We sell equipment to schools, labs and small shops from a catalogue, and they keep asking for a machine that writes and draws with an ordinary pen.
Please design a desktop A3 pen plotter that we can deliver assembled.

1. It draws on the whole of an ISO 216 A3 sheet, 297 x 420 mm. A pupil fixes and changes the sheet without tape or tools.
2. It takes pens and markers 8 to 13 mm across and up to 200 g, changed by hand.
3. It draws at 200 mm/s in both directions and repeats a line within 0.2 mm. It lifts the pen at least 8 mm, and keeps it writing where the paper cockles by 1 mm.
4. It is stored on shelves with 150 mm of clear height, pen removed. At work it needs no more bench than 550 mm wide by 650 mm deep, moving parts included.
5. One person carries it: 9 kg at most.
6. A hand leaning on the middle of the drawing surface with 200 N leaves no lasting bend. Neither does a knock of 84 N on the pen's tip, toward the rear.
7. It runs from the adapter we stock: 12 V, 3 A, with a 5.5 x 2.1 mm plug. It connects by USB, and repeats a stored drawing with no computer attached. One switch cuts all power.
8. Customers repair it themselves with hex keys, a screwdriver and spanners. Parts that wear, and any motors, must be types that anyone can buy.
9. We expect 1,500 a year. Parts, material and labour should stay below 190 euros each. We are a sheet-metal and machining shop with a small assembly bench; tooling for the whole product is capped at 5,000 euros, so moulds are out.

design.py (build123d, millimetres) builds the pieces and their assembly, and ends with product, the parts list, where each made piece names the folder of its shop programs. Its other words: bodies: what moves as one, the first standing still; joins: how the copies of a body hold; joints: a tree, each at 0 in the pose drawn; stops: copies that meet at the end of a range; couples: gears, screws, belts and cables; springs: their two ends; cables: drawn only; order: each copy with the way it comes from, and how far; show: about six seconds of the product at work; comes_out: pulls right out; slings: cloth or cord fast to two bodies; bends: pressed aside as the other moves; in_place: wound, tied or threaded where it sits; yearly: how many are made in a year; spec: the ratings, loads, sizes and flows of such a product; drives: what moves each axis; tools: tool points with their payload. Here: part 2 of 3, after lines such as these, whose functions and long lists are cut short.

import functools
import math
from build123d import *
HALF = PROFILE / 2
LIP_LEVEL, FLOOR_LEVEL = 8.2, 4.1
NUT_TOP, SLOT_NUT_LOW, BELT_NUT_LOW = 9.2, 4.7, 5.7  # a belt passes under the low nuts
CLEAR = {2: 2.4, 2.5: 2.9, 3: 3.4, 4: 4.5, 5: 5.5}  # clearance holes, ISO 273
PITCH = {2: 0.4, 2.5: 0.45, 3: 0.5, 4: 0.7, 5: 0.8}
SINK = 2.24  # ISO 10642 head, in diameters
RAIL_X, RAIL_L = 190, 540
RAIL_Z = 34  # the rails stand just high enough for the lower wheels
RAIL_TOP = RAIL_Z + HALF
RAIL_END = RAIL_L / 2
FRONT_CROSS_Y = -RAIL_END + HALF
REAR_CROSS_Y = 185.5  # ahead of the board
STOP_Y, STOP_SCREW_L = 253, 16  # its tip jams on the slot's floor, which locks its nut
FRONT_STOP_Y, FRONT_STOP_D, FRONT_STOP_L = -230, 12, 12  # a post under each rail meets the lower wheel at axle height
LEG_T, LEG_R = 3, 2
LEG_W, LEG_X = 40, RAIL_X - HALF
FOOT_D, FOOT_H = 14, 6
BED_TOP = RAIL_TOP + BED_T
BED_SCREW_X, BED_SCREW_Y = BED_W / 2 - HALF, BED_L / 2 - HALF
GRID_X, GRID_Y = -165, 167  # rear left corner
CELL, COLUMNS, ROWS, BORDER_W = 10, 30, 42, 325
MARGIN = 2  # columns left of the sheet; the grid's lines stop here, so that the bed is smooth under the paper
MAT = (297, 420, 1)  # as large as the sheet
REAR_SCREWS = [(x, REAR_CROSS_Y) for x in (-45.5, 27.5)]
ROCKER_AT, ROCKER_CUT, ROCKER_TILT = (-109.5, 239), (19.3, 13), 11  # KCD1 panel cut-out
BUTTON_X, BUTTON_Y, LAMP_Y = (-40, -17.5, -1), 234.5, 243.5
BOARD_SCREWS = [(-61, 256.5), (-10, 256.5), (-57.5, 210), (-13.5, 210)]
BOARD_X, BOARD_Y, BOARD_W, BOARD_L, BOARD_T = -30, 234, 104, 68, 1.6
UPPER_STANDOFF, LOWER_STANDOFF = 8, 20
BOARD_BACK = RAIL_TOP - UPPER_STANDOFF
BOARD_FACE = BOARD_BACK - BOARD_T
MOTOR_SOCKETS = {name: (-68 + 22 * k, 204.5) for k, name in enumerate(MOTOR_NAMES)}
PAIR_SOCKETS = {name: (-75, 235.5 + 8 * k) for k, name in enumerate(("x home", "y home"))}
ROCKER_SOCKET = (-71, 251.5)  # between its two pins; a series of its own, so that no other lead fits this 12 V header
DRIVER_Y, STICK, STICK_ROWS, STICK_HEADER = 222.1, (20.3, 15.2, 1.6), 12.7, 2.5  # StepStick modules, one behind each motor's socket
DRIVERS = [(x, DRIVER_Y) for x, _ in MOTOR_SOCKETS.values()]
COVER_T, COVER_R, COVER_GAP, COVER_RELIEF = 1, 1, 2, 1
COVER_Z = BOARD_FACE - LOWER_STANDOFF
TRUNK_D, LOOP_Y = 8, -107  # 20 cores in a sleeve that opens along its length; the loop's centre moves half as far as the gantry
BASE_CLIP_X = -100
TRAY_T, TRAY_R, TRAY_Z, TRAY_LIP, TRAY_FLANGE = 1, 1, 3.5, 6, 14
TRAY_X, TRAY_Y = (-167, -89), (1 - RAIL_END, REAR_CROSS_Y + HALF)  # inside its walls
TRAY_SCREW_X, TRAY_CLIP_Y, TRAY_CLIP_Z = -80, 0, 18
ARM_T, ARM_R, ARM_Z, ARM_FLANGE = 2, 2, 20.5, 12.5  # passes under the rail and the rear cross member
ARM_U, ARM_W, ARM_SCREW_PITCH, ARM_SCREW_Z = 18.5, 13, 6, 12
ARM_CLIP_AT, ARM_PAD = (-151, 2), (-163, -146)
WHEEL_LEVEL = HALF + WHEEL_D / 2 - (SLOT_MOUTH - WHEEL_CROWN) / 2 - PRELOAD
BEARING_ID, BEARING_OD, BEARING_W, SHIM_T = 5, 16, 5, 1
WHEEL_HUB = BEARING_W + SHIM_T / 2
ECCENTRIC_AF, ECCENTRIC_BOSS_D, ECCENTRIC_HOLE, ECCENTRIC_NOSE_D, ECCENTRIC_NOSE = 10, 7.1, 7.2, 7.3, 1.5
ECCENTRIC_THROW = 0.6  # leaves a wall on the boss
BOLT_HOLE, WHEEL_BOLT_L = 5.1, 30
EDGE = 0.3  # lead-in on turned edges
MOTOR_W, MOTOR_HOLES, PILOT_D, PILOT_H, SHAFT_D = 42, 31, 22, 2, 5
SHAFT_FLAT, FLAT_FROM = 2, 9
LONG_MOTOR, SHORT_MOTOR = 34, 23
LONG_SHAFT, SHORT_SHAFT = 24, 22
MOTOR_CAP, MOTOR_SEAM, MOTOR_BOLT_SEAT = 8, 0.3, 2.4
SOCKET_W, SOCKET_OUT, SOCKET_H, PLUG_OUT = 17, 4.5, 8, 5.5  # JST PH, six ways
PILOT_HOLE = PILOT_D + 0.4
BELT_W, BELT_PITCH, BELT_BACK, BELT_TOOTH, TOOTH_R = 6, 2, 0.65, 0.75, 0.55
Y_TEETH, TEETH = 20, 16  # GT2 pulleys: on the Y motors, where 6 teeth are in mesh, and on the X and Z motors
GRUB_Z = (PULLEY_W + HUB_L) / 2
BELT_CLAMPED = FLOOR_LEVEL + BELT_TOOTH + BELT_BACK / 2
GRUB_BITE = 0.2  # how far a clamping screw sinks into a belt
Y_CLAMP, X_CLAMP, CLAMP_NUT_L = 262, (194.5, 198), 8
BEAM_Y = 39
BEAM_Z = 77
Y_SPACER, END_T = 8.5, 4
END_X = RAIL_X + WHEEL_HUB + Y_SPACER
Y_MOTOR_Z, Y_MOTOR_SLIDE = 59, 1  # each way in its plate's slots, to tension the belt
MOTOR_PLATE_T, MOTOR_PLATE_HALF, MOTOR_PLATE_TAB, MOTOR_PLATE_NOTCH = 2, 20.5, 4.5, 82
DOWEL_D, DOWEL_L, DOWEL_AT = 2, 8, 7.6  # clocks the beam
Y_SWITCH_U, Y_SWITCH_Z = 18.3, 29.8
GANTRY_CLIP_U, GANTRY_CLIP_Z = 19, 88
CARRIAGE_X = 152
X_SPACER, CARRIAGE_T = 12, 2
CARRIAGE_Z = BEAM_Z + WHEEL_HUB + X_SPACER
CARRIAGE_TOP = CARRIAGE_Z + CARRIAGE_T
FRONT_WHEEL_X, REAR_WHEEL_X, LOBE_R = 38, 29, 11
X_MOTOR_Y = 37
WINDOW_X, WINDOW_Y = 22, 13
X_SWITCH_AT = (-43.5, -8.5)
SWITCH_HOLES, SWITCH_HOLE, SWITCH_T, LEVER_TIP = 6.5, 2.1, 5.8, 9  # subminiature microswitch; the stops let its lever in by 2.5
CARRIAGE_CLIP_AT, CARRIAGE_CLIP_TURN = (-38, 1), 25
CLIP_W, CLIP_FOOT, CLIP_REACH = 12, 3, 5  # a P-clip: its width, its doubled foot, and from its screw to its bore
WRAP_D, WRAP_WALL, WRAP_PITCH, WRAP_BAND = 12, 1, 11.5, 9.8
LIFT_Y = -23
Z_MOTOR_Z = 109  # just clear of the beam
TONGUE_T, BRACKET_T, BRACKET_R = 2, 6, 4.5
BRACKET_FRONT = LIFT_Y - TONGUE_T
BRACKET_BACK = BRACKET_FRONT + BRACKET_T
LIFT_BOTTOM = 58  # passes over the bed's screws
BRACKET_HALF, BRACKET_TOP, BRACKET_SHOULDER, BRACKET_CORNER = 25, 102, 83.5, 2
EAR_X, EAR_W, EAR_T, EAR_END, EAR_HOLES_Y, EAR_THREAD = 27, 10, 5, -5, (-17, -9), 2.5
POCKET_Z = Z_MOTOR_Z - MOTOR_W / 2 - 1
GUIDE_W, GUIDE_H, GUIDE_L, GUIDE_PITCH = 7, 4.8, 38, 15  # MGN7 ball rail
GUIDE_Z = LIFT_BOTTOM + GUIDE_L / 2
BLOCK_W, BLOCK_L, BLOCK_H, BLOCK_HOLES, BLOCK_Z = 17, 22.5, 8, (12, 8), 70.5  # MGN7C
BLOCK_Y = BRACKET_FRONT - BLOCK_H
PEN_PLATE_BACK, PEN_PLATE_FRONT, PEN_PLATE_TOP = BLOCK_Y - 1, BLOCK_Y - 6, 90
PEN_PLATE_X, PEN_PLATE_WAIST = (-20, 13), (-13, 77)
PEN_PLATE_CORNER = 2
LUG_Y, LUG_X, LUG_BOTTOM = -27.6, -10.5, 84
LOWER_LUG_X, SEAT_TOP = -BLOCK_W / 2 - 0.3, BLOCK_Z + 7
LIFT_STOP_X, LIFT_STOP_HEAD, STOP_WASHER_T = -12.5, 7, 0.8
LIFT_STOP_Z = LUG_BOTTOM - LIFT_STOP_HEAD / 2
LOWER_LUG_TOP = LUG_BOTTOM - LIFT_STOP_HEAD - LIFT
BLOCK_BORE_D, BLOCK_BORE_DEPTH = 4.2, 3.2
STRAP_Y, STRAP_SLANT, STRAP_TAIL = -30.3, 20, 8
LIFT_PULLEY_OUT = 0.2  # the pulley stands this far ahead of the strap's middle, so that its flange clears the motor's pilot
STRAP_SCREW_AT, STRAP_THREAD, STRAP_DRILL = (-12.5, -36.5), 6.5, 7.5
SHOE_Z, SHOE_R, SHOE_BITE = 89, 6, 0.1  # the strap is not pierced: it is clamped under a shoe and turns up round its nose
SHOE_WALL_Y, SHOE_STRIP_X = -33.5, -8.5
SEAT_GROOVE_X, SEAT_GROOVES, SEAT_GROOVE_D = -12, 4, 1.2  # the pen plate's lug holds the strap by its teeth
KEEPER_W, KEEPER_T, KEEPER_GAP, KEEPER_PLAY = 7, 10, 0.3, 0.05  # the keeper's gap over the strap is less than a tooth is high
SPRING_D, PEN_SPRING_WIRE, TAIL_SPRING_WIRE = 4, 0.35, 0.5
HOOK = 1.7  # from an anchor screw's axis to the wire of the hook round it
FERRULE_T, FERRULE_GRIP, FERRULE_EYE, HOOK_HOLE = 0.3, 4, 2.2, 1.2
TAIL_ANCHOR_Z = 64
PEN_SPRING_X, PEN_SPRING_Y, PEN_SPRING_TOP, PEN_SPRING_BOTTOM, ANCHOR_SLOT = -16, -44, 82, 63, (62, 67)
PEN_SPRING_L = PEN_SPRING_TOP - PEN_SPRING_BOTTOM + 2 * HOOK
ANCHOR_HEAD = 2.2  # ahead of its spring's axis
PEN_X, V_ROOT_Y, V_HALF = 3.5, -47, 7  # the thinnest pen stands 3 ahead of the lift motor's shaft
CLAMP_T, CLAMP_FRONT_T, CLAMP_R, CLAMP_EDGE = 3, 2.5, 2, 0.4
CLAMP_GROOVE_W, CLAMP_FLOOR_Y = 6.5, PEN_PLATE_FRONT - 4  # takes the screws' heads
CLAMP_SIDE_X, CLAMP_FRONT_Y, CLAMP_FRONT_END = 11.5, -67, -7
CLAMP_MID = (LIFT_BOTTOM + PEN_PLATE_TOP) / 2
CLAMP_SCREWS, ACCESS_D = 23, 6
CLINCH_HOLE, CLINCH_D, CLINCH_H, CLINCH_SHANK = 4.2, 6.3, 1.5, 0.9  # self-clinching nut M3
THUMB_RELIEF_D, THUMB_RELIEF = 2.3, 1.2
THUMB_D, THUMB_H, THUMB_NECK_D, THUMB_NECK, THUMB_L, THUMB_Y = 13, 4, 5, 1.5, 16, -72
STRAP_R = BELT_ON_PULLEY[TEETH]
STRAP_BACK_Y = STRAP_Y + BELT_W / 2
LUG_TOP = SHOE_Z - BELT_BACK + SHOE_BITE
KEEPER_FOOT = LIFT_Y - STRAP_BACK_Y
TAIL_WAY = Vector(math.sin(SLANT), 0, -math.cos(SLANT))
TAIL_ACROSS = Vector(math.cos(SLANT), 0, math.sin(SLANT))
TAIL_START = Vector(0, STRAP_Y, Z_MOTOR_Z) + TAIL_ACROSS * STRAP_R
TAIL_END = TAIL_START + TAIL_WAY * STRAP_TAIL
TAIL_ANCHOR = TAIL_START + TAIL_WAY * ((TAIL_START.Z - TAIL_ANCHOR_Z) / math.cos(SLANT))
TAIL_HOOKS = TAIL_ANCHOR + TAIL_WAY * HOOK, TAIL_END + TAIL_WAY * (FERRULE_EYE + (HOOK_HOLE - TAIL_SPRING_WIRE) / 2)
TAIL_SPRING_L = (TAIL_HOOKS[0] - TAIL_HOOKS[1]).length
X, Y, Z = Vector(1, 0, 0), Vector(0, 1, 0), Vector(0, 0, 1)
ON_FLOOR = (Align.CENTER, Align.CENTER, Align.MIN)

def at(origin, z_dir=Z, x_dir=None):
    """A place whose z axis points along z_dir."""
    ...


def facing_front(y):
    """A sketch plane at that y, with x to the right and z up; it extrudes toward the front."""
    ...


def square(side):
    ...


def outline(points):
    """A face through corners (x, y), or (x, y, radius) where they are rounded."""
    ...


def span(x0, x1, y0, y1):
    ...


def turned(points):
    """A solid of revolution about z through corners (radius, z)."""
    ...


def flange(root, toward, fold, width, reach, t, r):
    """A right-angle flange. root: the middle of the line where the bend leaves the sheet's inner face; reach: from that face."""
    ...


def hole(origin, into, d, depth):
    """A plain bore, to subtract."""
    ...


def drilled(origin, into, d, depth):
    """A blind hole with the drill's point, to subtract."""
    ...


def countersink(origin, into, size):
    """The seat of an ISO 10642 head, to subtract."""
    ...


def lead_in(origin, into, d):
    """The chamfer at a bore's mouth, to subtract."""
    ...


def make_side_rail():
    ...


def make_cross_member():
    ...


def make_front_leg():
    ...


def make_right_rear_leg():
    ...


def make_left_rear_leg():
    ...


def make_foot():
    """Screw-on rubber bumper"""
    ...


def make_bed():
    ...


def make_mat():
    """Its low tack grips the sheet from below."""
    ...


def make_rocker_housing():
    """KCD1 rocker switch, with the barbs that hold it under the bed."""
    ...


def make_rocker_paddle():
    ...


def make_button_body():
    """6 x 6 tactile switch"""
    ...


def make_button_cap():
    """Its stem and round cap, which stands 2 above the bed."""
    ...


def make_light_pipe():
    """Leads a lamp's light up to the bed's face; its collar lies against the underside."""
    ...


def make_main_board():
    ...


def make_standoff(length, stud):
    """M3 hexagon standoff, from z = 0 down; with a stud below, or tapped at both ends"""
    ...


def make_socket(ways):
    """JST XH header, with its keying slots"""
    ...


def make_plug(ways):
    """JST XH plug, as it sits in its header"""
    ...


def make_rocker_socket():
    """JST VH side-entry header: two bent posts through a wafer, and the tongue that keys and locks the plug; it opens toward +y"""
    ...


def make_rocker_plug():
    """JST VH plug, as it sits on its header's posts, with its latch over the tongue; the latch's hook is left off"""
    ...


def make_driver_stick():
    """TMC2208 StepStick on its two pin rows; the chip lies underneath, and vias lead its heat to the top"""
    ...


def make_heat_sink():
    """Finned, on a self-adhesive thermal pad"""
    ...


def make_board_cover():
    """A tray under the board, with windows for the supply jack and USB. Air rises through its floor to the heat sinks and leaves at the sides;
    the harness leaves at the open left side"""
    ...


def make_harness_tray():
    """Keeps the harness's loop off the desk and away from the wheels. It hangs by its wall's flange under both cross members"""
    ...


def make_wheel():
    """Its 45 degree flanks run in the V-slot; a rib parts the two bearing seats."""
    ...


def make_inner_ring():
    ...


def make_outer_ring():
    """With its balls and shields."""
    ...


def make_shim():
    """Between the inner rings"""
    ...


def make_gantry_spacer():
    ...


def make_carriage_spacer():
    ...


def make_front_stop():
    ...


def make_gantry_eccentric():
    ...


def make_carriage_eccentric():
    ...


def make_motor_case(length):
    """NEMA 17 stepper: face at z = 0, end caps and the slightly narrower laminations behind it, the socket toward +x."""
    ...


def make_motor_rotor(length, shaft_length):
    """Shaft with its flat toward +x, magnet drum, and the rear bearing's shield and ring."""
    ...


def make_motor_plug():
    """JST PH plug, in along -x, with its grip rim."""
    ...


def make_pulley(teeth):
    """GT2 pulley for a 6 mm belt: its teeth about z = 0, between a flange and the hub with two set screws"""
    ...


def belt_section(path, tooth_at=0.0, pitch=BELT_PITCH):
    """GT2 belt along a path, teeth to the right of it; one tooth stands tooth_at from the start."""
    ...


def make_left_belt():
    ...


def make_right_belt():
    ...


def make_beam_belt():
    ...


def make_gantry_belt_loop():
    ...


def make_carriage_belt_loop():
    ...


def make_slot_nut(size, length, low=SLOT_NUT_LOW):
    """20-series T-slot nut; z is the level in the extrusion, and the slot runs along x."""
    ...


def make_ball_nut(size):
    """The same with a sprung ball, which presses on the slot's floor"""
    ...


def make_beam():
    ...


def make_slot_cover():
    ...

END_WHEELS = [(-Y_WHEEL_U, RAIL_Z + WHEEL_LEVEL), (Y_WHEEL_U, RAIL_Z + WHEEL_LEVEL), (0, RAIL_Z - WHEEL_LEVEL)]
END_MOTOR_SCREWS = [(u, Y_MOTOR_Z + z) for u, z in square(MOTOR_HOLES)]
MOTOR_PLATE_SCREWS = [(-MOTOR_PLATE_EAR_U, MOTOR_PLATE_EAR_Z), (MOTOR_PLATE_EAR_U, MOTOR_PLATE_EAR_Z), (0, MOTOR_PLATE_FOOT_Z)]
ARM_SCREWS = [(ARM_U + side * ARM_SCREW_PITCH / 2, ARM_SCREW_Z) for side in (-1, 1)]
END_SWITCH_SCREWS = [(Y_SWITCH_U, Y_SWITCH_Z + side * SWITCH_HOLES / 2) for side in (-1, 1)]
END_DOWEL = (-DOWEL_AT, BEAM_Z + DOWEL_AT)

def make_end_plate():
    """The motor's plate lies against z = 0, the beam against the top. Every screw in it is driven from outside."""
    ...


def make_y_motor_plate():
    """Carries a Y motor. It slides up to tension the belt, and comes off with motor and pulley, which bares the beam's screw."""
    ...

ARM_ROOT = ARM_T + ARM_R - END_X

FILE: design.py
def arm_face():
    """The arm's level part, in x and u: in under the rail, and forward to the pad for its clip."""
    (left, right), near, far, front = ARM_PAD, ARM_U - ARM_W / 2, ARM_U + ARM_W / 2, ARM_CLIP_AT[1] - CLIP_W / 2
    return outline([(ARM_ROOT, near), (left, near, 3), (left, front, 2), (right, front, 2), (right, far, 8), (ARM_ROOT, far)])


def make_harness_arm():
    """Screwed to the left end plate, it leads the harness's moving end over the tray"""
    with BuildPart() as arm:
        extrude(arm_face(), ARM_T, Z)
        add(flange((ARM_ROOT, ARM_U, 0), -X, -Z, ARM_W, ARM_FLANGE, ARM_T, ARM_R))
        add([hole((-END_X, u, z - ARM_Z), X, 3, ARM_T) for u, z in ARM_SCREWS], mode=Mode.SUBTRACT)
        add(hole((*ARM_CLIP_AT, 0), Z, 3, ARM_T), mode=Mode.SUBTRACT)
    return arm.part


def make_switch_body():
    """Subminiature microswitch: holes along x, lever toward +y, three tags toward -y"""
    with BuildPart() as body:
        with BuildSketch():
            add(span(-6.4, 6.4, -1.5, 5))
            with GridLocations(SWITCH_HOLES, 0, 2, 1):
                Circle(SWITCH_HOLE / 2, mode=Mode.SUBTRACT)
        extrude(amount=SWITCH_T)
        with Locations([(x, -3, SWITCH_T / 2) for x in (-5, 0, 5)]):
            Box(0.9, 3, 1.5)
        add(make_switch_lever(), mode=Mode.SUBTRACT)
    return body.part


def make_switch_lever():
    """Its steel lever, which is hinged in the case"""
    with BuildPart() as lever:
        with BuildSketch(Plane.XY.offset(SWITCH_T / 2)):
            add(outline([(-5.5, 0), (-5.2, 0), (-5.2, 5.3), (6, LEVER_TIP - 0.3), (6, LEVER_TIP), (-5.5, 5.55)]))
        extrude(amount=2, both=True)
    return lever.part


def clip_ring(d):
    """How far beside and above its screw a P-clip holds a bundle of that diameter."""
    return CLIP_REACH + d / 2, CLIP_FOOT + d / 2


def make_cable_clip(d):
    """Nylon P-clip; the screw stands at the origin, and the ring's axis lies along x."""
    with BuildPart() as clip:
        with BuildSketch(Plane.YZ):
            add(span(-4, clip_ring(d)[0] + 2, 0, CLIP_FOOT))
            with Locations(clip_ring(d)):
                Circle(d / 2 + 1)
                Circle(d / 2, mode=Mode.SUBTRACT)
        extrude(amount=CLIP_W / 2, both=True)
        add(hole((0, 0, 0), Z, 3.2, CLIP_FOOT), mode=Mode.SUBTRACT)
    return clip.part


GANTRY_CLIP = at((-END_X - END_T, BEAM_Y + GANTRY_CLIP_U, GANTRY_CLIP_Z), -X, Z)
CARRIAGE_CLIP = Location((CARRIAGE_X + CARRIAGE_CLIP_AT[0], BEAM_Y + CARRIAGE_CLIP_AT[1], CARRIAGE_TOP), (0, 0, CARRIAGE_CLIP_TURN))
BASE_CLIP = at((BASE_CLIP_X, REAR_CROSS_Y, RAIL_Z - HALF), -Z, -Y)
TRAY_CLIP = at((TRAY_X[1], TRAY_CLIP_Y, TRAY_CLIP_Z), -X, Y)
ARM_CLIP = at((ARM_CLIP_AT[0], BEAM_Y + ARM_CLIP_AT[1], ARM_Z), -Z, -Y)
WRAP_WAY = [(-212, 64.5, 106), (-198, 59.5, 111), (-175, 58, 110), (-126, 54.5, 107), (-69, 46, 104), (-11, 32, 102.5), (18, 28.5, 102.5), (47, 29.5, 103.5), (76, 37, 104.5)]


def in_clip(clip, along, d=WRAP_D):
    """A point on the axis of a P-clip's ring."""
    return (clip * Pos(along, *clip_ring(d))).position


def make_spiral_wrap():
    """A band wound round the harness, from the gantry's clip to the carriage's."""
    with BuildLine() as middle:
        first = Line(in_clip(GANTRY_CLIP, -9), in_clip(GANTRY_CLIP, CLIP_W / 2 + 0.5))
        last = Line(in_clip(CARRIAGE_CLIP, -CLIP_W / 2 - 0.5), in_clip(CARRIAGE_CLIP, 12))
        Spline(first @ 1, *WRAP_WAY, last @ 0, tangents=(first % 1, last % 0), tangent_scalars=(1, 1))
    way = middle.wire()
    steps = 8 * round((way.length - WRAP_BAND) / WRAP_PITCH)

    def edge(ahead):
        frames = [(way @ u, way % u) for u in ((k / steps * (way.length - WRAP_BAND) + ahead) / way.length for k in range(steps + 1))]
        outward = [(t.cross(Y).normalized()).rotate(Axis((0, 0, 0), t), 45 * k) for k, (_, t) in enumerate(frames)]
        return [Edge.make_spline([p + out * radius for (p, _), out in zip(frames, outward)], parameters=list(range(steps + 1))) for radius in (WRAP_D / 2, WRAP_D / 2 - WRAP_WALL)]

    edges = edge(0) + edge(WRAP_BAND)[::-1]
    sides = [Face.make_surface_from_curves(a, b) for a, b in zip(edges, edges[1:] + edges[:1])]
    ends = [Face.make_surface_from_curves(Edge.make_line(edges[0] @ u, edges[1] @ u), Edge.make_line(edges[3] @ u, edges[2] @ u)) for u in (0, 1)]
    return Solid(Shell(sides + ends)).fix()


# ================================================================ carriage and pen lift

CARRIAGE_WHEELS = [(-REAR_WHEEL_X, WHEEL_LEVEL), (REAR_WHEEL_X, WHEEL_LEVEL), (-FRONT_WHEEL_X, -WHEEL_LEVEL), (FRONT_WHEEL_X, -WHEEL_LEVEL)]
CARRIAGE_ECCENTRICS = [(side * (REAR_WHEEL_X + ECCENTRIC_THROW), WHEEL_LEVEL) for side in (-1, 1)]  # at the rear, where a spanner has room
X_MOTOR_SCREWS = [(x, X_MOTOR_Y + y) for x, y in square(MOTOR_HOLES)]
X_SWITCH_SCREWS = [(X_SWITCH_AT[0], X_SWITCH_AT[1] + side * SWITCH_HOLES / 2) for side in (-1, 1)]
EAR_SCREWS = [(side * EAR_X, y) for side in (-1, 1) for y in EAR_HOLES_Y]
Z_MOTOR_SCREWS = [(side * MOTOR_HOLES / 2, Z_MOTOR_Z - MOTOR_HOLES / 2) for side in (-1, 1)]
GUIDE_SCREWS = [(0, GUIDE_Z + side * GUIDE_PITCH / 2) for side in (-1, 1)]
BLOCK_SCREWS = [(a * BLOCK_HOLES[0] / 2, BLOCK_Z + b * BLOCK_HOLES[1] / 2) for a in (-1, 1) for b in (-1, 1)]
PEN_CLAMP_SCREWS = [(PEN_X, CLAMP_MID + side * CLAMP_SCREWS / 2) for side in (-1, 1)]
PEN_PLATE_TAPS = PEN_CLAMP_SCREWS + [(PEN_SPRING_X, PEN_SPRING_TOP)]
STRAP_SEAT = [(SEAT_GROOVE_X - k * BELT_PITCH, SHOE_Z - BELT_BACK - BELT_TOOTH + TOOTH_R) for k in range(SEAT_GROOVES)]
KEEPER_WAY, KEEPER_REACH = (X + Z).normalized(), MOTOR_HOLES / math.sqrt(2)


def carriage_blank():
    """A lobe at each wheel, a pad for the X motor, and a window in which the lift motor lies."""
    front, rear, pad = -WHEEL_LEVEL - LOBE_R, WHEEL_LEVEL + LOBE_R, MOTOR_W / 2
    side = [(WINDOW_X, WINDOW_Y, 4), (WINDOW_X, LIFT_Y, 1), (FRONT_WHEEL_X - 11, LIFT_Y, 3), (FRONT_WHEEL_X - 6, front, 8), (FRONT_WHEEL_X + LOBE_R, front, LOBE_R),
            (FRONT_WHEEL_X + LOBE_R - 0.5, -4, 12), (REAR_WHEEL_X + LOBE_R + 2, 5, 12), (REAR_WHEEL_X + LOBE_R - 1, rear, LOBE_R), (pad, rear, 3), (pad, X_MOTOR_Y + pad, 5)]
    with BuildSketch() as blank:
        add(outline(side + [(-x, y, r) for x, y, r in reversed(side)]))
        for d, places in ((PILOT_HOLE, [(0, X_MOTOR_Y)]), (CLEAR[3], X_MOTOR_SCREWS + [CARRIAGE_CLIP_AT])):
            with Locations(places):
                Circle(d / 2, mode=Mode.SUBTRACT)
    return blank.face()


def make_carriage_plate():
    with BuildPart() as plate:
        extrude(carriage_blank(), CARRIAGE_T, Z)
        for d, places in ((BOLT_HOLE, CARRIAGE_WHEELS[2:]), (ECCENTRIC_HOLE, CARRIAGE_ECCENTRICS), (CLEAR[EAR_THREAD], EAR_SCREWS), (2, X_SWITCH_SCREWS)):
            add([hole((*p, 0), Z, d, CARRIAGE_T) for p in places], mode=Mode.SUBTRACT)
        add([lead_in((*p, CARRIAGE_T), -Z, BOLT_HOLE) for p in CARRIAGE_WHEELS[2:]] + [lead_in((*p, 0), Z, ECCENTRIC_HOLE) for p in CARRIAGE_ECCENTRICS], mode=Mode.SUBTRACT)
        add([countersink((*p, CARRIAGE_T), -Z, EAR_THREAD) for p in EAR_SCREWS], mode=Mode.SUBTRACT)
    return plate.part


def lift_bracket_faces():
    """Seen from the front: the whole bracket with its cradle for the motor's pilot, the thick body round the motor's pocket, and the two ears."""
    inner, outer, tongue = EAR_X - EAR_W / 2, EAR_X + EAR_W / 2, MOTOR_W / 2
    lower = [(BRACKET_HALF, LIFT_BOTTOM, BRACKET_CORNER), (BRACKET_HALF, BRACKET_SHOULDER, BRACKET_R), (outer, BRACKET_SHOULDER, BRACKET_CORNER), (outer, CARRIAGE_Z)]
    uppers = [(tongue, CARRIAGE_Z, BRACKET_R), (tongue, BRACKET_TOP, BRACKET_CORNER)], [(inner, CARRIAGE_Z), (inner, POCKET_Z, BRACKET_R)]
    face, body = (outline(lower + upper + [(-p[0], *p[1:]) for p in reversed(lower + upper)]) for upper in uppers)
    with BuildSketch() as whole:
        add(face)
        with Locations((0, Z_MOTOR_Z)):
            Circle(PILOT_HOLE / 2, mode=Mode.SUBTRACT)
    return whole.face(), body, [span(side * inner, side * outer, CARRIAGE_Z - EAR_T, CARRIAGE_Z) for side in (-1, 1)]


def anchor_slot():
    """The pen spring's anchor slides in it, which sets the pen's force."""
    with BuildSketch() as slot:
        with Locations((PEN_SPRING_X, sum(ANCHOR_SLOT) / 2)):
            SlotCenterToCenter(ANCHOR_SLOT[1] - ANCHOR_SLOT[0], CLEAR[3], rotation=90)
    return slot.face()


BRACKET_TAPS = {2: GUIDE_SCREWS, 3: [(TAIL_ANCHOR.X, TAIL_ANCHOR_Z)], 4: [(LIFT_STOP_X, LIFT_STOP_Z)]}


def make_lift_bracket():
    """Hangs by its ears under the carriage plate, and carries the guide in front and the lift motor behind."""
    whole, body, ears = lift_bracket_faces()
    with BuildPart() as bracket:
        for faces, front, back in ((whole, BRACKET_FRONT, LIFT_Y), (body, LIFT_Y, BRACKET_BACK), (ears, BRACKET_BACK, EAR_END)):
            with BuildSketch(facing_front(back)):
                add(faces)
            extrude(amount=back - front)
        with BuildSketch(facing_front(BRACKET_BACK)):
            add(anchor_slot())
        extrude(amount=BRACKET_T, mode=Mode.SUBTRACT)
        for d, places in (*BRACKET_TAPS.items(), (CLEAR[3], Z_MOTOR_SCREWS)):
            add([hole((x, BRACKET_FRONT, z), Y, d, BRACKET_T) for x, z in places], mode=Mode.SUBTRACT)
        add([hole((x, y, CARRIAGE_Z), -Z, EAR_THREAD, EAR_T) for x, y in EAR_SCREWS], mode=Mode.SUBTRACT)
    return bracket.part


def guide_section(play):
    """MGN7 rail with its two ball grooves; y is the height."""
    with BuildSketch() as section:
        add(span(-GUIDE_W / 2 - play, GUIDE_W / 2 + play, 0, GUIDE_H + play))
        with Locations((-GUIDE_W / 2 - play, 3.3), (GUIDE_W / 2 + play, 3.3)):
            Circle(0.7, mode=Mode.SUBTRACT)
    return section.face()


def make_guide_rail():
    with BuildPart() as rail:
        extrude(guide_section(0), GUIDE_L / 2, Z, both=True)
        for z in (-GUIDE_PITCH / 2, GUIDE_PITCH / 2):
            add([hole((0, 0, z), Y, CLEAR[2], GUIDE_H), hole((0, GUIDE_H, z), -Y, 4.2, 2.3)], mode=Mode.SUBTRACT)
    return rail.part


def make_guide_block():
    with BuildPart() as block:
        with BuildSketch():
            add(span(-BLOCK_W / 2, BLOCK_W / 2, 1.5, BLOCK_H))
            add(guide_section(0.04), mode=Mode.SUBTRACT)
        extrude(amount=BLOCK_L / 2, both=True)
        add([hole((x, BLOCK_H, z - BLOCK_Z), -Y, 2, 2.8) for x, z in BLOCK_SCREWS], mode=Mode.SUBTRACT)
    return block.part


def pen_plate_faces():
    """Seen from the front: the whole plate, the seat on the guide block, the wall beside the strap, the strap's lug and the lower stop lug."""
    (left, right), (waist, neck), r = PEN_PLATE_X, PEN_PLATE_WAIST, PEN_PLATE_CORNER
    whole = outline([(waist, LIFT_BOTTOM), (right, LIFT_BOTTOM, r), (right, PEN_PLATE_TOP, r), (left, PEN_PLATE_TOP), (left, neck, r), (waist, neck, 3.5)])
    seat = whole.intersect(span(left, right, LIFT_BOTTOM, SEAT_TOP)).face()
    return whole, seat, span(left, LUG_X, LUG_BOTTOM, PEN_PLATE_TOP), span(left, LUG_X, LUG_BOTTOM, LUG_TOP), span(waist, LOWER_LUG_X, LIFT_BOTTOM, LOWER_LUG_TOP)


def make_pen_plate():
    """Rides on the guide block. Its two lugs meet the stop screw, and the upper one is grooved for the strap's teeth."""
    with BuildPart() as plate:
        for face, back in zip(pen_plate_faces(), (PEN_PLATE_BACK, BLOCK_Y, SHOE_WALL_Y, LUG_Y, LUG_Y)):
            with BuildSketch(facing_front(back)):
                add(face)
            extrude(amount=back - PEN_PLATE_FRONT)
        for x, z in BLOCK_SCREWS:
            add([hole((x, PEN_PLATE_FRONT, z), Y, CLEAR[2], BLOCK_Y - PEN_PLATE_FRONT), hole((x, PEN_PLATE_FRONT, z), Y, BLOCK_BORE_D, BLOCK_BORE_DEPTH)], mode=Mode.SUBTRACT)
        add([hole((x, PEN_PLATE_FRONT, z), Y, 3, BLOCK_Y - PEN_PLATE_FRONT) for x, z in PEN_PLATE_TAPS], mode=Mode.SUBTRACT)
        add([hole((x, LUG_Y, z), -Y, SEAT_GROOVE_D, LUG_Y - SHOE_WALL_Y) for x, z in STRAP_SEAT], mode=Mode.SUBTRACT)
        top = (*STRAP_SCREW_AT, PEN_PLATE_TOP)
        add([hole(top, -Z, 2.5, STRAP_THREAD), drilled(top, -Z, 2.5 - PITCH[2.5], STRAP_DRILL)], mode=Mode.SUBTRACT)
    return plate.part


def strap_shoe_faces():
    """Seen from the front: the sole with its nose, against which the strap's back lies, and the strip that is screwed onto the pen plate."""
    left, nose, top = PEN_PLATE_X[0], -STRAP_R - BELT_BACK / 2, SHOE_Z + SHOE_R
    with BuildSketch() as sole:
        with BuildLine():
            Polyline((nose, top), (left, top), (left, SHOE_Z), (nose - SHOE_R, SHOE_Z))
            TangentArc((nose - SHOE_R, SHOE_Z), (nose, top), tangent=(1, 0))
        make_face()
    return sole.face(), span(left, SHOE_STRIP_X, PEN_PLATE_TOP, top)


def make_strap_shoe():
    """Presses the strap into the lug's grooves, and leads it straight up to the pulley. Its step lies against the plate's wall."""
    sole, strip = strap_shoe_faces()
    with BuildPart() as shoe:
        for face, front in ((sole, SHOE_WALL_Y), (strip, PEN_PLATE_FRONT)):
            with BuildSketch(facing_front(STRAP_BACK_Y)):
                add(face)
            extrude(amount=STRAP_BACK_Y - front)
        add(hole((*STRAP_SCREW_AT, PEN_PLATE_TOP), Z, CLEAR[2.5], SHOE_R), mode=Mode.SUBTRACT)
    return shoe.part


def keeper_face():
    """From the pulley's axis along x: a finger that is hollow toward the strap and round about its screw."""
    with BuildSketch() as face:
        with Locations((KEEPER_REACH / 2, 0)):
            SlotCenterToCenter(KEEPER_REACH, KEEPER_W)
        Circle(STRAP_R + BELT_BACK / 2 + KEEPER_GAP, mode=Mode.SUBTRACT)
    return face.face()


def make_strap_keeper():
    """Keeps the strap in the pulley's teeth while the pen floats. It stands on the motor's face, and the pilot sets its place."""
    with BuildPart() as keeper:
        extrude(keeper_face(), KEEPER_T, Z)
        Cylinder(PILOT_D / 2 + KEEPER_PLAY, KEEPER_FOOT, align=ON_FLOOR, mode=Mode.SUBTRACT)
        add(hole((KEEPER_REACH, 0, 0), Z, CLEAR[3], KEEPER_T), mode=Mode.SUBTRACT)
    return keeper.part


def pen_clamp_section():
    """Seen from above: a V with a groove at its root, whose right flank runs on into a side wall and a front wall."""
    groove, side, front = CLAMP_GROOVE_W / 2, CLAMP_SIDE_X - PEN_X, CLAMP_FRONT_Y - CLAMP_FRONT_T
    post, end, slant = groove + CLAMP_T, CLAMP_FRONT_END - PEN_X, CLAMP_T * math.sqrt(2)
    inside = [(end, CLAMP_FRONT_Y), (side, CLAMP_FRONT_Y, CLAMP_R), (side, V_ROOT_Y - side), (groove, V_ROOT_Y - groove), (groove, CLAMP_FLOOR_Y),
              (-groove, CLAMP_FLOOR_Y), (-groove, V_ROOT_Y - groove), (-V_HALF, V_ROOT_Y - V_HALF)]
    outside = [(-V_HALF - slant / 2, V_ROOT_Y - V_HALF + slant / 2), (-post, V_ROOT_Y - post + slant), (-post, PEN_PLATE_FRONT), (post, PEN_PLATE_FRONT), (post, V_ROOT_Y - post + slant),
               (side + CLAMP_T, V_ROOT_Y - side - CLAMP_T + slant, CLAMP_R), (side + CLAMP_T, front, CLAMP_R), (end, front)]
    return outline([(PEN_X + x, y, *(radius or [CLAMP_EDGE])) for x, y, *radius in inside + outside])


def make_pen_clamp():
    """A slice of extrusion. Its two screws go in through the front wall, above and below the thumbscrew."""
    with BuildPart() as clamp:
        with BuildSketch(Plane.XY.offset(LIFT_BOTTOM)):
            add(pen_clamp_section())
        extrude(amount=PEN_PLATE_TOP - LIFT_BOTTOM)
        for x, z in PEN_CLAMP_SCREWS:
            add([hole((x, CLAMP_FLOOR_Y, z), Y, CLEAR[3], PEN_PLATE_FRONT - CLAMP_FLOOR_Y), hole((x, CLAMP_FRONT_Y, z), -Y, ACCESS_D, CLAMP_FRONT_T)], mode=Mode.SUBTRACT)
        add(hole((PEN_X, CLAMP_FRONT_Y, CLAMP_MID), -Y, CLINCH_HOLE, CLAMP_FRONT_T), mode=Mode.SUBTRACT)
    return clamp.part


def make_clinch_nut():
    """Pressed into the clamp's front wall from inside, so that the thumbscrew's thrust seats it."""
    shank = CLINCH_HOLE / 2
    return turned([(1.5, -CLINCH_SHANK), (shank, -CLINCH_SHANK), (shank, 0), (CLINCH_D / 2, 0), (CLINCH_D / 2, CLINCH_H), (1.5, CLINCH_H)])


def make_thumbscrew():
    """M3, with a knurled head; the shank points to -z."""
    head, neck, relief, top = THUMB_D / 2, THUMB_NECK_D / 2, THUMB_RELIEF_D / 2, THUMB_NECK + THUMB_H
    return turned([(0, -THUMB_L), (1.1, -THUMB_L), (1.5, 0.4 - THUMB_L), (1.5, -THUMB_RELIEF), (relief, -THUMB_RELIEF), (relief, 0), (neck, 0), (neck, THUMB_NECK),
                   (head - EDGE, THUMB_NECK), (head, THUMB_NECK + EDGE), (head, top - EDGE), (head - EDGE, top), (0, top)])


def make_lift_strap():
    """A short GT2 belt, in x and z: from its seat on the pen plate, round the shoe and over the pulley, to the spring that keeps it taut."""
    flat = SHOE_Z - BELT_BACK / 2
    with BuildLine() as path:
        lead = FilletPolyline((PEN_PLATE_X[0] + 0.5, flat), (-STRAP_R, flat), (-STRAP_R, Z_MOTOR_Z), radius=SHOE_R + BELT_BACK / 2)
        TangentArc((-STRAP_R, Z_MOTOR_Z), (TAIL_START.X, TAIL_START.Z), tangent=(0, 1))
        Line((TAIL_START.X, TAIL_START.Z), (TAIL_END.X, TAIL_END.Z))
    with BuildPart() as strap:
        with BuildSketch(facing_front(STRAP_Y)):
            add(belt_section(path.wire(), lead.length, math.tau * STRAP_R / TEETH))
        extrude(amount=BELT_W / 2, both=True)
    return strap.part


def make_strap_ferrule():
    """Crimped over the strap's teeth, with an eye for the spring; the strap ends at z = 0"""
    teeth, back, side = 0.1 - BELT_BACK / 2 - BELT_TOOTH, BELT_BACK / 2, BELT_W / 2
    with BuildPart() as ferrule:
        with BuildSketch(Plane.XY.offset(-FERRULE_GRIP)):
            add(span(teeth - FERRULE_T, back + FERRULE_T, -side - FERRULE_T, side + FERRULE_T))
        extrude(amount=FERRULE_GRIP + back + FERRULE_T)
        with BuildSketch(Plane.XY.offset(back)):
            add(span(teeth, back, -side, side))
        extrude(amount=-FERRULE_GRIP - back, mode=Mode.SUBTRACT)
        with BuildSketch(Plane.YZ):
            add(outline([(-side, back), (side, back), (1.2, FERRULE_EYE + 1.3, 0.8), (-1.2, FERRULE_EYE + 1.3, 0.8)]))
            with Locations((0, FERRULE_EYE)):
                Circle(HOOK_HOLE / 2, mode=Mode.SUBTRACT)
        extrude(amount=FERRULE_T / 2, both=True)
    return ferrule.part


def spring(length, wire):
    return turned([(SPRING_D / 2 - wire, 0), (SPRING_D / 2, 0), (SPRING_D / 2, length), (SPRING_D / 2 - wire, length)])


def make_pen_spring():
    return spring(PEN_SPRING_L, PEN_SPRING_WIRE)


def make_strap_spring():
    return spring(TAIL_SPRING_L, TAIL_SPRING_WIRE)

# ================================================================ fasteners

KEY = {2: 1.3, 2.5: 1.5, 3: 2, 4: 2.5, 5: 3}
WAFER_HEAD, WAFER_L = (2, 0.6), 8  # radius and height; it passes over the beam
LOCK_NUT_HEX, LOCK_NUT_COLLAR = 3.5, 1.5  # DIN 985, low enough to pass over the gantry's wheels


@functools.cache
def make_screw(kind, d, length):
    """A screw to its standard; the shank points to -z."""
    r = d / 2
    if kind == "ISO7380":
        head = [(r, 0), (0.95 * d, 0), (0.95 * d, 0.08 * d), (0.86 * d, 0.22 * d), (0.65 * d, 0.41 * d), (0.38 * d, 0.55 * d)]
    elif kind in ("ISO7045", "wafer"):
        rim, high = WAFER_HEAD if kind == "wafer" else {2: (2, 1.6), 2.5: (2.5, 2.1), 3: (2.8, 2.4)}[d]
        head = [(r, 0), (rim, 0), (rim, 0.45 * high), (0.85 * rim, 0.78 * high), (0.57 * rim, high)]
    elif kind == "ISO4762":
        rim = {2: 1.9, 4: 3.5}[d]
        head = [(r, 0), (rim, 0), (rim, 0.9 * d), (rim - 0.1 * d, d)]
    elif kind == "ISO10642":
        head = [(r, r - SINK * r), (SINK * r, 0)]
    else:
        head = [(r, 0)]
    top = head[-1][1]
    with BuildPart() as screw:
        add(turned([(0, -length), (0.76 * r, -length), (r, 0.12 * d - length), *head, (0, top)]))
        with BuildSketch(Plane.XY.offset(top)):
            if kind in ("ISO7045", "wafer"):
                Rectangle(0.9 * d, 0.2 * d)
                Rectangle(0.2 * d, 0.9 * d)
            else:
                RegularPolygon(d / 4 if kind == "ISO4026" else KEY[d] / 2, 6, major_radius=False)
        extrude(amount=-0.35 * d, mode=Mode.SUBTRACT)
    return screw.part


def make_nut(d, flats, height, collar=0.0):
    """ISO 4032, or DIN 985 with its nylon collar."""
    with BuildPart() as nut:
        with BuildSketch():
            RegularPolygon(flats / 2, 6, major_radius=False)
        extrude(amount=height)
        add(turned([(0, 0), (flats / 2, 0), (flats * 0.6, 0.1 * flats), (flats * 0.6, height - 0.1 * flats), (flats / 2, height), (0, height)]), mode=Mode.INTERSECT)
        if collar:
            add(turned([(0, height), (0.47 * flats, height), (0.4 * flats, height + collar), (0, height + collar)]))
        add(hole((0, 0, 0), Z, d, height + collar), mode=Mode.SUBTRACT)
    return nut.part


def make_stop_washer():
    """ISO 7089 M4; it brings the stop screw's head further out between the lugs."""
    return turned([(2.15, 0), (4.5, 0), (4.5, STOP_WASHER_T), (2.15, STOP_WASHER_T)])


def make_dowel():
    return turned([(0, 0), (DOWEL_D / 2, 0), (DOWEL_D / 2, DOWEL_L), (0, DOWEL_L)])


# ================================================================ places

SIDES = (-1, 1)  # left, right
CARRIAGE = Pos(CARRIAGE_X, BEAM_Y, 0)
FLIP = Rot(180, 0, 0)
END_PLATES = [at((side * (END_X + END_T), BEAM_Y, 0), X * -side, Y * -side) for side in SIDES]

# Wheels 1 to 6 carry the gantry and 7 to 10 the carriage. Each place has its z toward the plate and its x along the eccentric's throw.
WHEELS = [at((side * RAIL_X, BEAM_Y - side * u, z), X * side, Y * -side) for side in SIDES for u, z in END_WHEELS]
WHEELS += [CARRIAGE * at((x, y, BEAM_Z), Z, X * math.copysign(1, x)) for x, y in CARRIAGE_WHEELS]
BOLT_GRIP = WHEEL_HUB + Y_SPACER + END_T, WHEEL_HUB + X_SPACER + CARRIAGE_T

# The rocker's header opens toward the rocker, through the cover's open side.
ROCKER_HEADER = at((*ROCKER_SOCKET, BOARD_FACE), -Z, -Y)

# Motors: Y left, Y right, X, Z. Each place has its z along the shaft and its x toward the plug.
Y_MOTOR_X = END_X + END_T + MOTOR_PLATE_T
MOTORS = [at((side * Y_MOTOR_X, BEAM_Y, Y_MOTOR_Z), X * -side, Z * side) for side in SIDES]
MOTORS += [CARRIAGE * at((0, X_MOTOR_Y, CARRIAGE_TOP), -Z, -X), CARRIAGE * at((0, LIFT_Y, Z_MOTOR_Z), -Y, -X)]
MOTOR_LENGTHS = (LONG_MOTOR, LONG_MOTOR, SHORT_MOTOR, SHORT_MOTOR)
MOTOR_PLUGS = [motor * Pos(MOTOR_W / 2, 0, SOCKET_H / 2 - length) for motor, length in zip(MOTORS, MOTOR_LENGTHS)]
PULLEYS = [motor * Pos(0, 0, out) * FLIP for motor, out in zip(MOTORS, (Y_MOTOR_X - RAIL_X,) * 2 + (CARRIAGE_TOP - BEAM_Z,))]
PULLEYS += [MOTORS[3] * Pos(0, 0, LIFT_Y - STRAP_Y + LIFT_PULLEY_OUT)]  # its hub points away from the motor

# Places in a slot lie on the extrusion's centre line, with z out of the slot and x along it.
Y_CLAMPS = [at((side * RAIL_X, end * Y_CLAMP, RAIL_Z), Z, Y) for side in SIDES for end in (-1, 1)]
X_CLAMPS = [at((side * x, BEAM_Y, BEAM_Z), Y, X) for side, x in zip(SIDES, X_CLAMP)]
BED_NUTS = [at((x, y, RAIL_Z)) for x, y in [(side * BED_SCREW_X, FRONT_CROSS_Y) for side in SIDES] + REAR_SCREWS]
STOP_NUT = at((-RAIL_X, STOP_Y, RAIL_Z), -X, Y)
LEG_NUTS = [at((side * BED_SCREW_X, FRONT_CROSS_Y, RAIL_Z), -Y, X) for side in SIDES]
FRONT_STOPS = [at((side * RAIL_X, FRONT_STOP_Y, RAIL_Z), -Z, Y) for side in SIDES]
HARNESS_NUTS = [at((x, y, RAIL_Z), -Z, X) for x, y in ((BASE_CLIP_X, REAR_CROSS_Y), (TRAY_SCREW_X, REAR_CROSS_Y), (TRAY_SCREW_X, FRONT_CROSS_Y))]

Y_SWITCH = at((-END_X - END_T, BEAM_Y + Y_SWITCH_U, Y_SWITCH_Z), -X, Z)
X_SWITCH = CARRIAGE * at((*X_SWITCH_AT, CARRIAGE_Z), -Z, -Y)
KEEPER = CARRIAGE * at((0, LIFT_Y, Z_MOTOR_Z), -Y, KEEPER_WAY)
# Two nuts clamp the lower anchor in its slot; the other two lock the upper anchor and the strap's.
ANCHOR_NUTS = [((PEN_SPRING_X, BRACKET_FRONT, PEN_SPRING_BOTTOM), -Y), ((PEN_SPRING_X, BRACKET_BACK, PEN_SPRING_BOTTOM), Y),
               ((PEN_SPRING_X, PEN_PLATE_FRONT, PEN_SPRING_TOP), -Y), ((TAIL_ANCHOR.X, BRACKET_FRONT, TAIL_ANCHOR_Z), -Y)]


def on_carriage(x, y, z):
    return Vector(CARRIAGE_X + x, BEAM_Y + y, z)


def way_of(place):
    """The direction of a place's z axis."""
    return Plane(place).z_dir


if __name__ == "__main__":
    side_rail, cross_member, front_leg, foot, end_plate = make_side_rail(), make_cross_member(), make_front_leg(), make_foot(), make_end_plate()
    wheel, inner_ring, outer_ring, shim, lock_nut, nut = make_wheel(), make_inner_ring(), make_outer_ring(), make_shim(), make_nut(5, 8, LOCK_NUT_HEX, LOCK_NUT_COLLAR), make_nut(3, 5.5, 2.4)
    gantry_spacer, carriage_spacer, gantry_eccentric, carriage_eccentric = make_gantry_spacer(), make_carriage_spacer(), make_gantry_eccentric(), make_carriage_eccentric()
    long_case, long_rotor = make_motor_case(LONG_MOTOR), make_motor_rotor(LONG_MOTOR, LONG_SHAFT)
    short_case, short_rotor = make_motor_case(SHORT_MOTOR), make_motor_rotor(SHORT_MOTOR, SHORT_SHAFT)
    motor_plug, motor_plate, pulley, gantry_loop = make_motor_plug(), make_y_motor_plate(), make_pulley(Y_TEETH), make_gantry_belt_loop()
    belt_nut, slot_nut = make_slot_nut(4, CLAMP_NUT_L, BELT_NUT_LOW), {size: make_ball_nut(size) for size in (3, 4, 5)}
    driver_stick, heat_sink, harness_clip, front_stop = make_driver_stick(), make_heat_sink(), make_cable_clip(TRUNK_D), make_front_stop()
    button_body, button_cap, light_pipe = make_button_body(), make_button_cap(), make_light_pipe()
    upper_standoff, lower_standoff = make_standoff(UPPER_STANDOFF, True), make_standoff(LOWER_STANDOFF, False)
    socket, plug = {ways: make_socket(ways) for ways in (2, 4)}, {ways: make_plug(ways) for ways in (2, 4)}
    switch_body, switch_lever, cable_clip, dowel = make_switch_body(), make_switch_lever(), make_cable_clip(WRAP_D), make_dowel()
    button, cap, sunk, pan, grub, wafer = (functools.partial(make_screw, kind) for kind in ("ISO7380", "ISO4762", "ISO10642", "ISO7045", "ISO4026", "wafer"))
    corners = [(side, end) for end in (-1, 1) for side in SIDES]

    assembly = Compound(children=[
        *[at((side * RAIL_X, 0, RAIL_Z), Z * -side, Y) * side_rail for side in SIDES],  # Side rail
        *[Pos(0, y, RAIL_Z) * cross_member for y in (FRONT_CROSS_Y, REAR_CROSS_Y)],  # Cross member
        *[at((side * (RAIL_X + FLOOR_LEVEL), REAR_CROSS_Y, RAIL_Z), X * side) * button(5, 25) for side in SIDES],  # Cross screw
        *[Pos(side * LEG_X, -RAIL_END, 0) * front_leg for side in SIDES],  # Front leg
        at((-LEG_X, RAIL_END, 0), Z, -X) * make_left_rear_leg(),  # Left rear leg-1
        at((LEG_X, RAIL_END, 0), Z, -X) * make_right_rear_leg(),  # Right rear leg-1
        *[at((side * RAIL_X, end * (RAIL_END + LEG_T), RAIL_Z), Y * end) * button(5, 12) for side, end in corners],  # Rail screw
        *[place * slot_nut[5] for place in LEG_NUTS],  # Leg nut
        *[place * Pos(0, 0, HALF + LEG_T) * button(5, 8) for place in LEG_NUTS],  # Leg screw
        *[Pos(side * LEG_X, end * BED_SCREW_Y, FOOT_H) * foot for side, end in corners],  # Foot
        *[at((side * LEG_X, end * BED_SCREW_Y, FOOT_H - 3), -Z) * button(3, 6) for side, end in corners],  # Foot screw
        Pos(0, 0, RAIL_TOP) * make_bed(),  # Bed-1
        *[place * slot_nut[4] for place in (*BED_NUTS, STOP_NUT)],  # Slot nut
        *[Pos(side * BED_SCREW_X, -BED_SCREW_Y, BED_TOP) * button(4, 8) for side in SIDES],  # Bed screw
        *[Pos(x, y, BED_TOP) * button(4, 8) for x, y in REAR_SCREWS],  # Bed screw
        *[Pos(side * BED_SCREW_X, BED_SCREW_Y, BED_TOP) * button(4, 8) for side in SIDES],  # Corner screw
        STOP_NUT * Pos(0, 0, FLOOR_LEVEL + STOP_SCREW_L) * button(4, STOP_SCREW_L),  # Stop screw-1
        *[place * slot_nut[5] for place in FRONT_STOPS],  # Front stop nut
        *[place * Pos(0, 0, HALF) * front_stop for place in FRONT_STOPS],  # Front stop
        *[place * Pos(0, 0, HALF + FRONT_STOP_L) * button(5, 16) for place in FRONT_STOPS],  # Front stop screw
        Pos(GRID_X + MARGIN * CELL + MAT[0] / 2, GRID_Y - MAT[1] / 2, BED_TOP) * make_mat(),  # Mat-1
        Pos(*ROCKER_AT, BED_TOP) * make_rocker_housing(),  # Rocker housing-1
        Location((*ROCKER_AT, BED_TOP), (0, -ROCKER_TILT, 0)) * make_rocker_paddle(),  # Rocker paddle-1
        *[Pos(x, LAMP_Y, RAIL_TOP) * light_pipe for x in BUTTON_X],  # Light pipe
        at((BOARD_X, BOARD_Y, BOARD_BACK), -Z, -X) * make_main_board(),  # Main board-1
        Pos(BUTTON_X[0], BUTTON_Y, BOARD_BACK) * button_body,  # Pause switch-1
        Pos(BUTTON_X[0], BUTTON_Y, BOARD_BACK) * button_cap,  # Red button-1
        *[Pos(x, BUTTON_Y, BOARD_BACK) * button_body for x in BUTTON_X[1:]],  # Job switch
        *[Pos(x, BUTTON_Y, BOARD_BACK) * button_cap for x in BUTTON_X[1:]],  # White button
        *[at((x, y, BOARD_FACE), -Z) * socket[4] for x, y in MOTOR_SOCKETS.values()],  # Four-way socket
        *[at((x, y, BOARD_FACE), -Z) * plug[4] for x, y in MOTOR_SOCKETS.values()],  # Four-way plug
        *[at((x, y, BOARD_FACE), -Z) * socket[2] for x, y in PAIR_SOCKETS.values()],  # Two-way socket
        *[at((x, y, BOARD_FACE), -Z) * plug[2] for x, y in PAIR_SOCKETS.values()],  # Two-way plug
        ROCKER_HEADER * make_rocker_socket(),  # Rocker socket-1
        ROCKER_HEADER * make_rocker_plug(),  # Rocker plug-1
        *[at((x, y, BOARD_FACE), -Z) * driver_stick for x, y in DRIVERS],  # Driver stick
        *[at((x, y, BOARD_FACE - STICK_HEADER - STICK[2]), -Z) * heat_sink for x, y in DRIVERS],  # Heat sink
        *[Pos(x, y, RAIL_TOP) * upper_standoff for x, y in BOARD_SCREWS],  # Upper standoff
        *[Pos(x, y, BOARD_FACE) * lower_standoff for x, y in BOARD_SCREWS],  # Lower standoff
        *[Pos(x, y, BED_TOP) * pan(3, 8) for x, y in BOARD_SCREWS],  # Board screw
        Pos(0, 0, COVER_Z) * make_board_cover(),  # Board cover-1
        *[at((x, y, COVER_Z - COVER_T), -Z) * button(3, 6) for x, y in BOARD_SCREWS],  # Cover screw
        at((-RAIL_X, 0, RAIL_Z), X, Y) * make_left_belt(),  # Left belt-1
        at((RAIL_X, 0, RAIL_Z), X, Y) * make_right_belt(),  # Right belt-1
        *[place * belt_nut for place in Y_CLAMPS + X_CLAMPS],  # Belt nut
        *[place * Pos(0, 0, BELT_CLAMPED + BELT_BACK / 2 - GRUB_BITE + 4) * grub(4, 4) for place in Y_CLAMPS + X_CLAMPS],  # Belt screw
        *[place * slot_nut[3] for place in HARNESS_NUTS],  # Harness nut
        Pos(0, 0, TRAY_Z) * make_harness_tray(),  # Harness tray-1
        *[place * Pos(0, 0, HALF + TRAY_T) * button(3, 6) for place in HARNESS_NUTS[1:]],  # Tray screw
        *[place * harness_clip for place in (BASE_CLIP, TRAY_CLIP, ARM_CLIP)],  # Harness clip

        Pos(0, BEAM_Y, BEAM_Z) * make_beam(),  # Beam-1
        Pos(0, BEAM_Y, BEAM_Z) * make_slot_cover(),  # Slot cover-1
        Pos(0, BEAM_Y, BEAM_Z) * make_beam_belt(),  # Beam belt-1
        *[place * end_plate for place in END_PLATES],  # End plate
        *[place * Pos(*END_DOWEL, 0) * dowel for place in END_PLATES],  # Dowel
        *[place * Pos(0, BEAM_Z, 0) * FLIP * sunk(5, 12) for place in END_PLATES],  # Beam screw
        *[place * Pos(0, 0, -MOTOR_PLATE_T) * motor_plate for place in END_PLATES],  # Y motor plate
        *[place * Pos(u, z, 0) * button(3, 6) for place in END_PLATES for u, z in END_MOTOR_SCREWS],  # Y motor screw
        *[place * Pos(u, z, -MOTOR_PLATE_T) * FLIP * button(3, 6) for place in END_PLATES for u, z in MOTOR_PLATE_SCREWS],  # Motor plate screw
        Pos(0, BEAM_Y, ARM_Z) * make_harness_arm(),  # Harness arm-1
        *[END_PLATES[0] * Pos(u, z, 0) * FLIP * button(3, 6) for u, z in ARM_SCREWS],  # Arm screw
        ARM_CLIP * Pos(0, 0, CLIP_FOOT) * button(3, 5),  # Arm clip screw-1
        at((-RAIL_X, BEAM_Y, RAIL_Z), X, Y) * gantry_loop,  # Left belt loop-1
        at((RAIL_X, BEAM_Y, RAIL_Z), X, Y) * gantry_loop,  # Right belt loop-1
        *[place * switch_body for place in (Y_SWITCH, X_SWITCH)],  # Home switch
        *[place * switch_lever for place in (Y_SWITCH, X_SWITCH)],  # Switch lever
        *[END_PLATES[0] * Pos(u, z, -SWITCH_T) * FLIP * pan(2, 10) for u, z in END_SWITCH_SCREWS],  # Y switch screw
        *[place * cable_clip for place in (GANTRY_CLIP, CARRIAGE_CLIP)],  # Cable clip
        *[place * Pos(0, 0, CLIP_FOOT) * button(3, 8) for place in (GANTRY_CLIP, CARRIAGE_CLIP, BASE_CLIP, TRAY_CLIP)],  # Clip screw
        *[place * Pos(0, 0, -t) * FLIP * nut for place, t in ((CARRIAGE_CLIP, CARRIAGE_T), (TRAY_CLIP, TRAY_T))],  # Clip nut
        Pos(0, 0, 0) * make_spiral_wrap(),  # Spiral wrap-1

        *[place * wheel for place in WHEELS],  # Wheel
        *[place * Pos(0, 0, z) * inner_ring for place in WHEELS for z in (SHIM_T / 2, -WHEEL_HUB)],  # Inner ring
        *[place * Pos(0, 0, z) * outer_ring for place in WHEELS for z in (SHIM_T / 2, -WHEEL_HUB)],  # Outer ring
        *[place * shim for place in WHEELS],  # Shim
        *[WHEELS[k] * Pos(0, 0, WHEEL_HUB) * gantry_spacer for k in (0, 1, 3, 4)],  # Gantry spacer
        *[WHEELS[k] * Pos(ECCENTRIC_THROW, 0, WHEEL_HUB) * gantry_eccentric for k in (2, 5)],  # Gantry eccentric
        *[WHEELS[k] * Pos(0, 0, WHEEL_HUB) * carriage_spacer for k in (8, 9)],  # Carriage spacer
        *[WHEELS[k] * Pos(ECCENTRIC_THROW, 0, WHEEL_HUB) * carriage_eccentric for k in (6, 7)],  # Carriage eccentric
        *[place * Pos(0, 0, BOLT_GRIP[k > 5]) * button(5, WHEEL_BOLT_L) for k, place in enumerate(WHEELS)],  # Wheel bolt
        *[place * Pos(0, 0, -WHEEL_HUB) * FLIP * lock_nut for place in WHEELS],  # Lock nut

        *[place * long_case for place in MOTORS[:2]],  # Long motor
        *[place * long_rotor for place in MOTORS[:2]],  # Long rotor
        *[place * short_case for place in MOTORS[2:]],  # Short motor
        *[place * short_rotor for place in MOTORS[2:]],  # Short rotor
        *[place * Pos(x, y, MOTOR_BOLT_SEAT - LONG_MOTOR) * FLIP * pan(3, 25) for place in MOTORS[:2] for x, y in square(MOTOR_HOLES)],  # Long tie screw
        *[place * Pos(x, y, MOTOR_BOLT_SEAT - SHORT_MOTOR) * FLIP * pan(3, 16) for place in MOTORS[2:] for x, y in square(MOTOR_HOLES)],  # Short tie screw
        *[place * motor_plug for place in MOTOR_PLUGS],  # Motor plug
        *[place * pulley for place in PULLEYS[:2]],  # Pulley
        PULLEYS[2] * make_pulley(TEETH),  # Beam pulley-1
        *[place * at(way * (seat + 4) + Z * GRUB_Z, way) * grub(3, 4) for place in PULLEYS for way, seat in ((X, SHAFT_FLAT), (Y, SHAFT_D / 2))],  # Pulley screw
        PULLEYS[3] * make_pulley(TEETH),  # Lift pulley-1

        CARRIAGE * Pos(0, 0, CARRIAGE_Z) * make_carriage_plate(),  # Carriage plate-1
        CARRIAGE * Pos(0, 0, BEAM_Z) * make_carriage_belt_loop(),  # Beam belt loop-1
        *[CARRIAGE * at((x, y, CARRIAGE_Z), -Z) * button(3, 6) for x, y in X_MOTOR_SCREWS],  # X motor screw
        *[CARRIAGE * at((x, y, CARRIAGE_Z - SWITCH_T), -Z) * wafer(2, WAFER_L) for x, y in X_SWITCH_SCREWS],  # X switch screw
        CARRIAGE * make_lift_bracket(),  # Lift bracket-1
        *[CARRIAGE * Pos(x, y, CARRIAGE_TOP) * sunk(EAR_THREAD, 6) for x, y in EAR_SCREWS],  # Ear screw
        *[CARRIAGE * at((x, BRACKET_FRONT, z), -Y) * button(3, 6) for x, z in Z_MOTOR_SCREWS],  # Z motor screw
        CARRIAGE * at((0, BRACKET_FRONT, GUIDE_Z), Z, -X) * make_guide_rail(),  # Guide rail-1
        CARRIAGE * at((0, BRACKET_FRONT, BLOCK_Z), Z, -X) * make_guide_block(),  # Guide block-1
        *[CARRIAGE * at((x, BRACKET_FRONT - GUIDE_H + 2.3, z), -Y) * cap(2, 5) for x, z in GUIDE_SCREWS],  # Guide screw
        CARRIAGE * at((LIFT_STOP_X, BRACKET_FRONT, LIFT_STOP_Z), -Y) * make_stop_washer(),  # Stop washer-1
        CARRIAGE * at((LIFT_STOP_X, BRACKET_FRONT - STOP_WASHER_T, LIFT_STOP_Z), -Y) * cap(4, 6),  # Lift stop-1
        CARRIAGE * make_pen_plate(),  # Pen plate-1
        *[CARRIAGE * at((x, PEN_PLATE_FRONT + BLOCK_BORE_DEPTH, z), -Y) * cap(2, 5) for x, z in BLOCK_SCREWS],  # Block screw
        CARRIAGE * make_pen_clamp(),  # Pen clamp-1
        *[CARRIAGE * at((x, CLAMP_FLOOR_Y, z), -Y) * button(3, 8) for x, z in PEN_CLAMP_SCREWS],  # Clamp screw
        CARRIAGE * at((PEN_X, CLAMP_FRONT_Y, CLAMP_MID), Y) * make_clinch_nut(),  # Clinch nut-1
        CARRIAGE * at((PEN_X, THUMB_Y, CLAMP_MID), -Y) * make_thumbscrew(),  # Thumbscrew-1
        CARRIAGE * make_lift_strap(),  # Lift strap-1
        CARRIAGE * at(TAIL_END, TAIL_WAY, TAIL_ACROSS) * make_strap_ferrule(),  # Strap ferrule-1
        CARRIAGE * make_strap_shoe(),  # Strap shoe-1
        CARRIAGE * Pos(*STRAP_SCREW_AT, SHOE_Z + SHOE_R) * pan(2.5, 10),  # Strap screw-1
        KEEPER * make_strap_keeper(),  # Strap keeper-1
        KEEPER * Pos(KEEPER_REACH, 0, KEEPER_T) * button(3, 14),  # Keeper screw-1
        CARRIAGE * at(TAIL_ANCHOR - Y * ANCHOR_HEAD, -Y) * button(3, 12),  # Strap anchor-1
        CARRIAGE * at(TAIL_HOOKS[0], -TAIL_WAY, TAIL_ACROSS) * make_strap_spring(),  # Strap spring-1
        CARRIAGE * at((PEN_SPRING_X, PEN_SPRING_Y - ANCHOR_HEAD, PEN_SPRING_TOP), -Y) * button(3, 12),  # Upper anchor-1
        CARRIAGE * at((PEN_SPRING_X, PEN_SPRING_Y - ANCHOR_HEAD, PEN_SPRING_BOTTOM), -Y) * button(3, 30),  # Lower anchor-1
        *[CARRIAGE * at(place, way, Z) * nut for place, way in ANCHOR_NUTS],  # Anchor nut
        CARRIAGE * Pos(PEN_SPRING_X, PEN_SPRING_Y, PEN_SPRING_BOTTOM - HOOK) * make_pen_spring(),  # Pen spring-1
    ])


# ================================================================ the product


def copies(name, *numbers):
    return [f"{name}-{n}" for n in numbers]


def first(name, count):
    return copies(name, *range(1, count + 1))


def made(folder, material, finish, **more):
    return {"folder": folder, "material": material, "finish": finish, **more}


def bought(name, finish, material=None, grams=None, **more):
    return {"bought": name, "finish": finish, **({"material": material, "grams": grams} if material else {}), **more}


def thread(d, start, way, length, male=False):
    return {"male": male, "d": d, "pitch": PITCH[d], "from": list(start), "to": list(Vector(start) + way * length)}
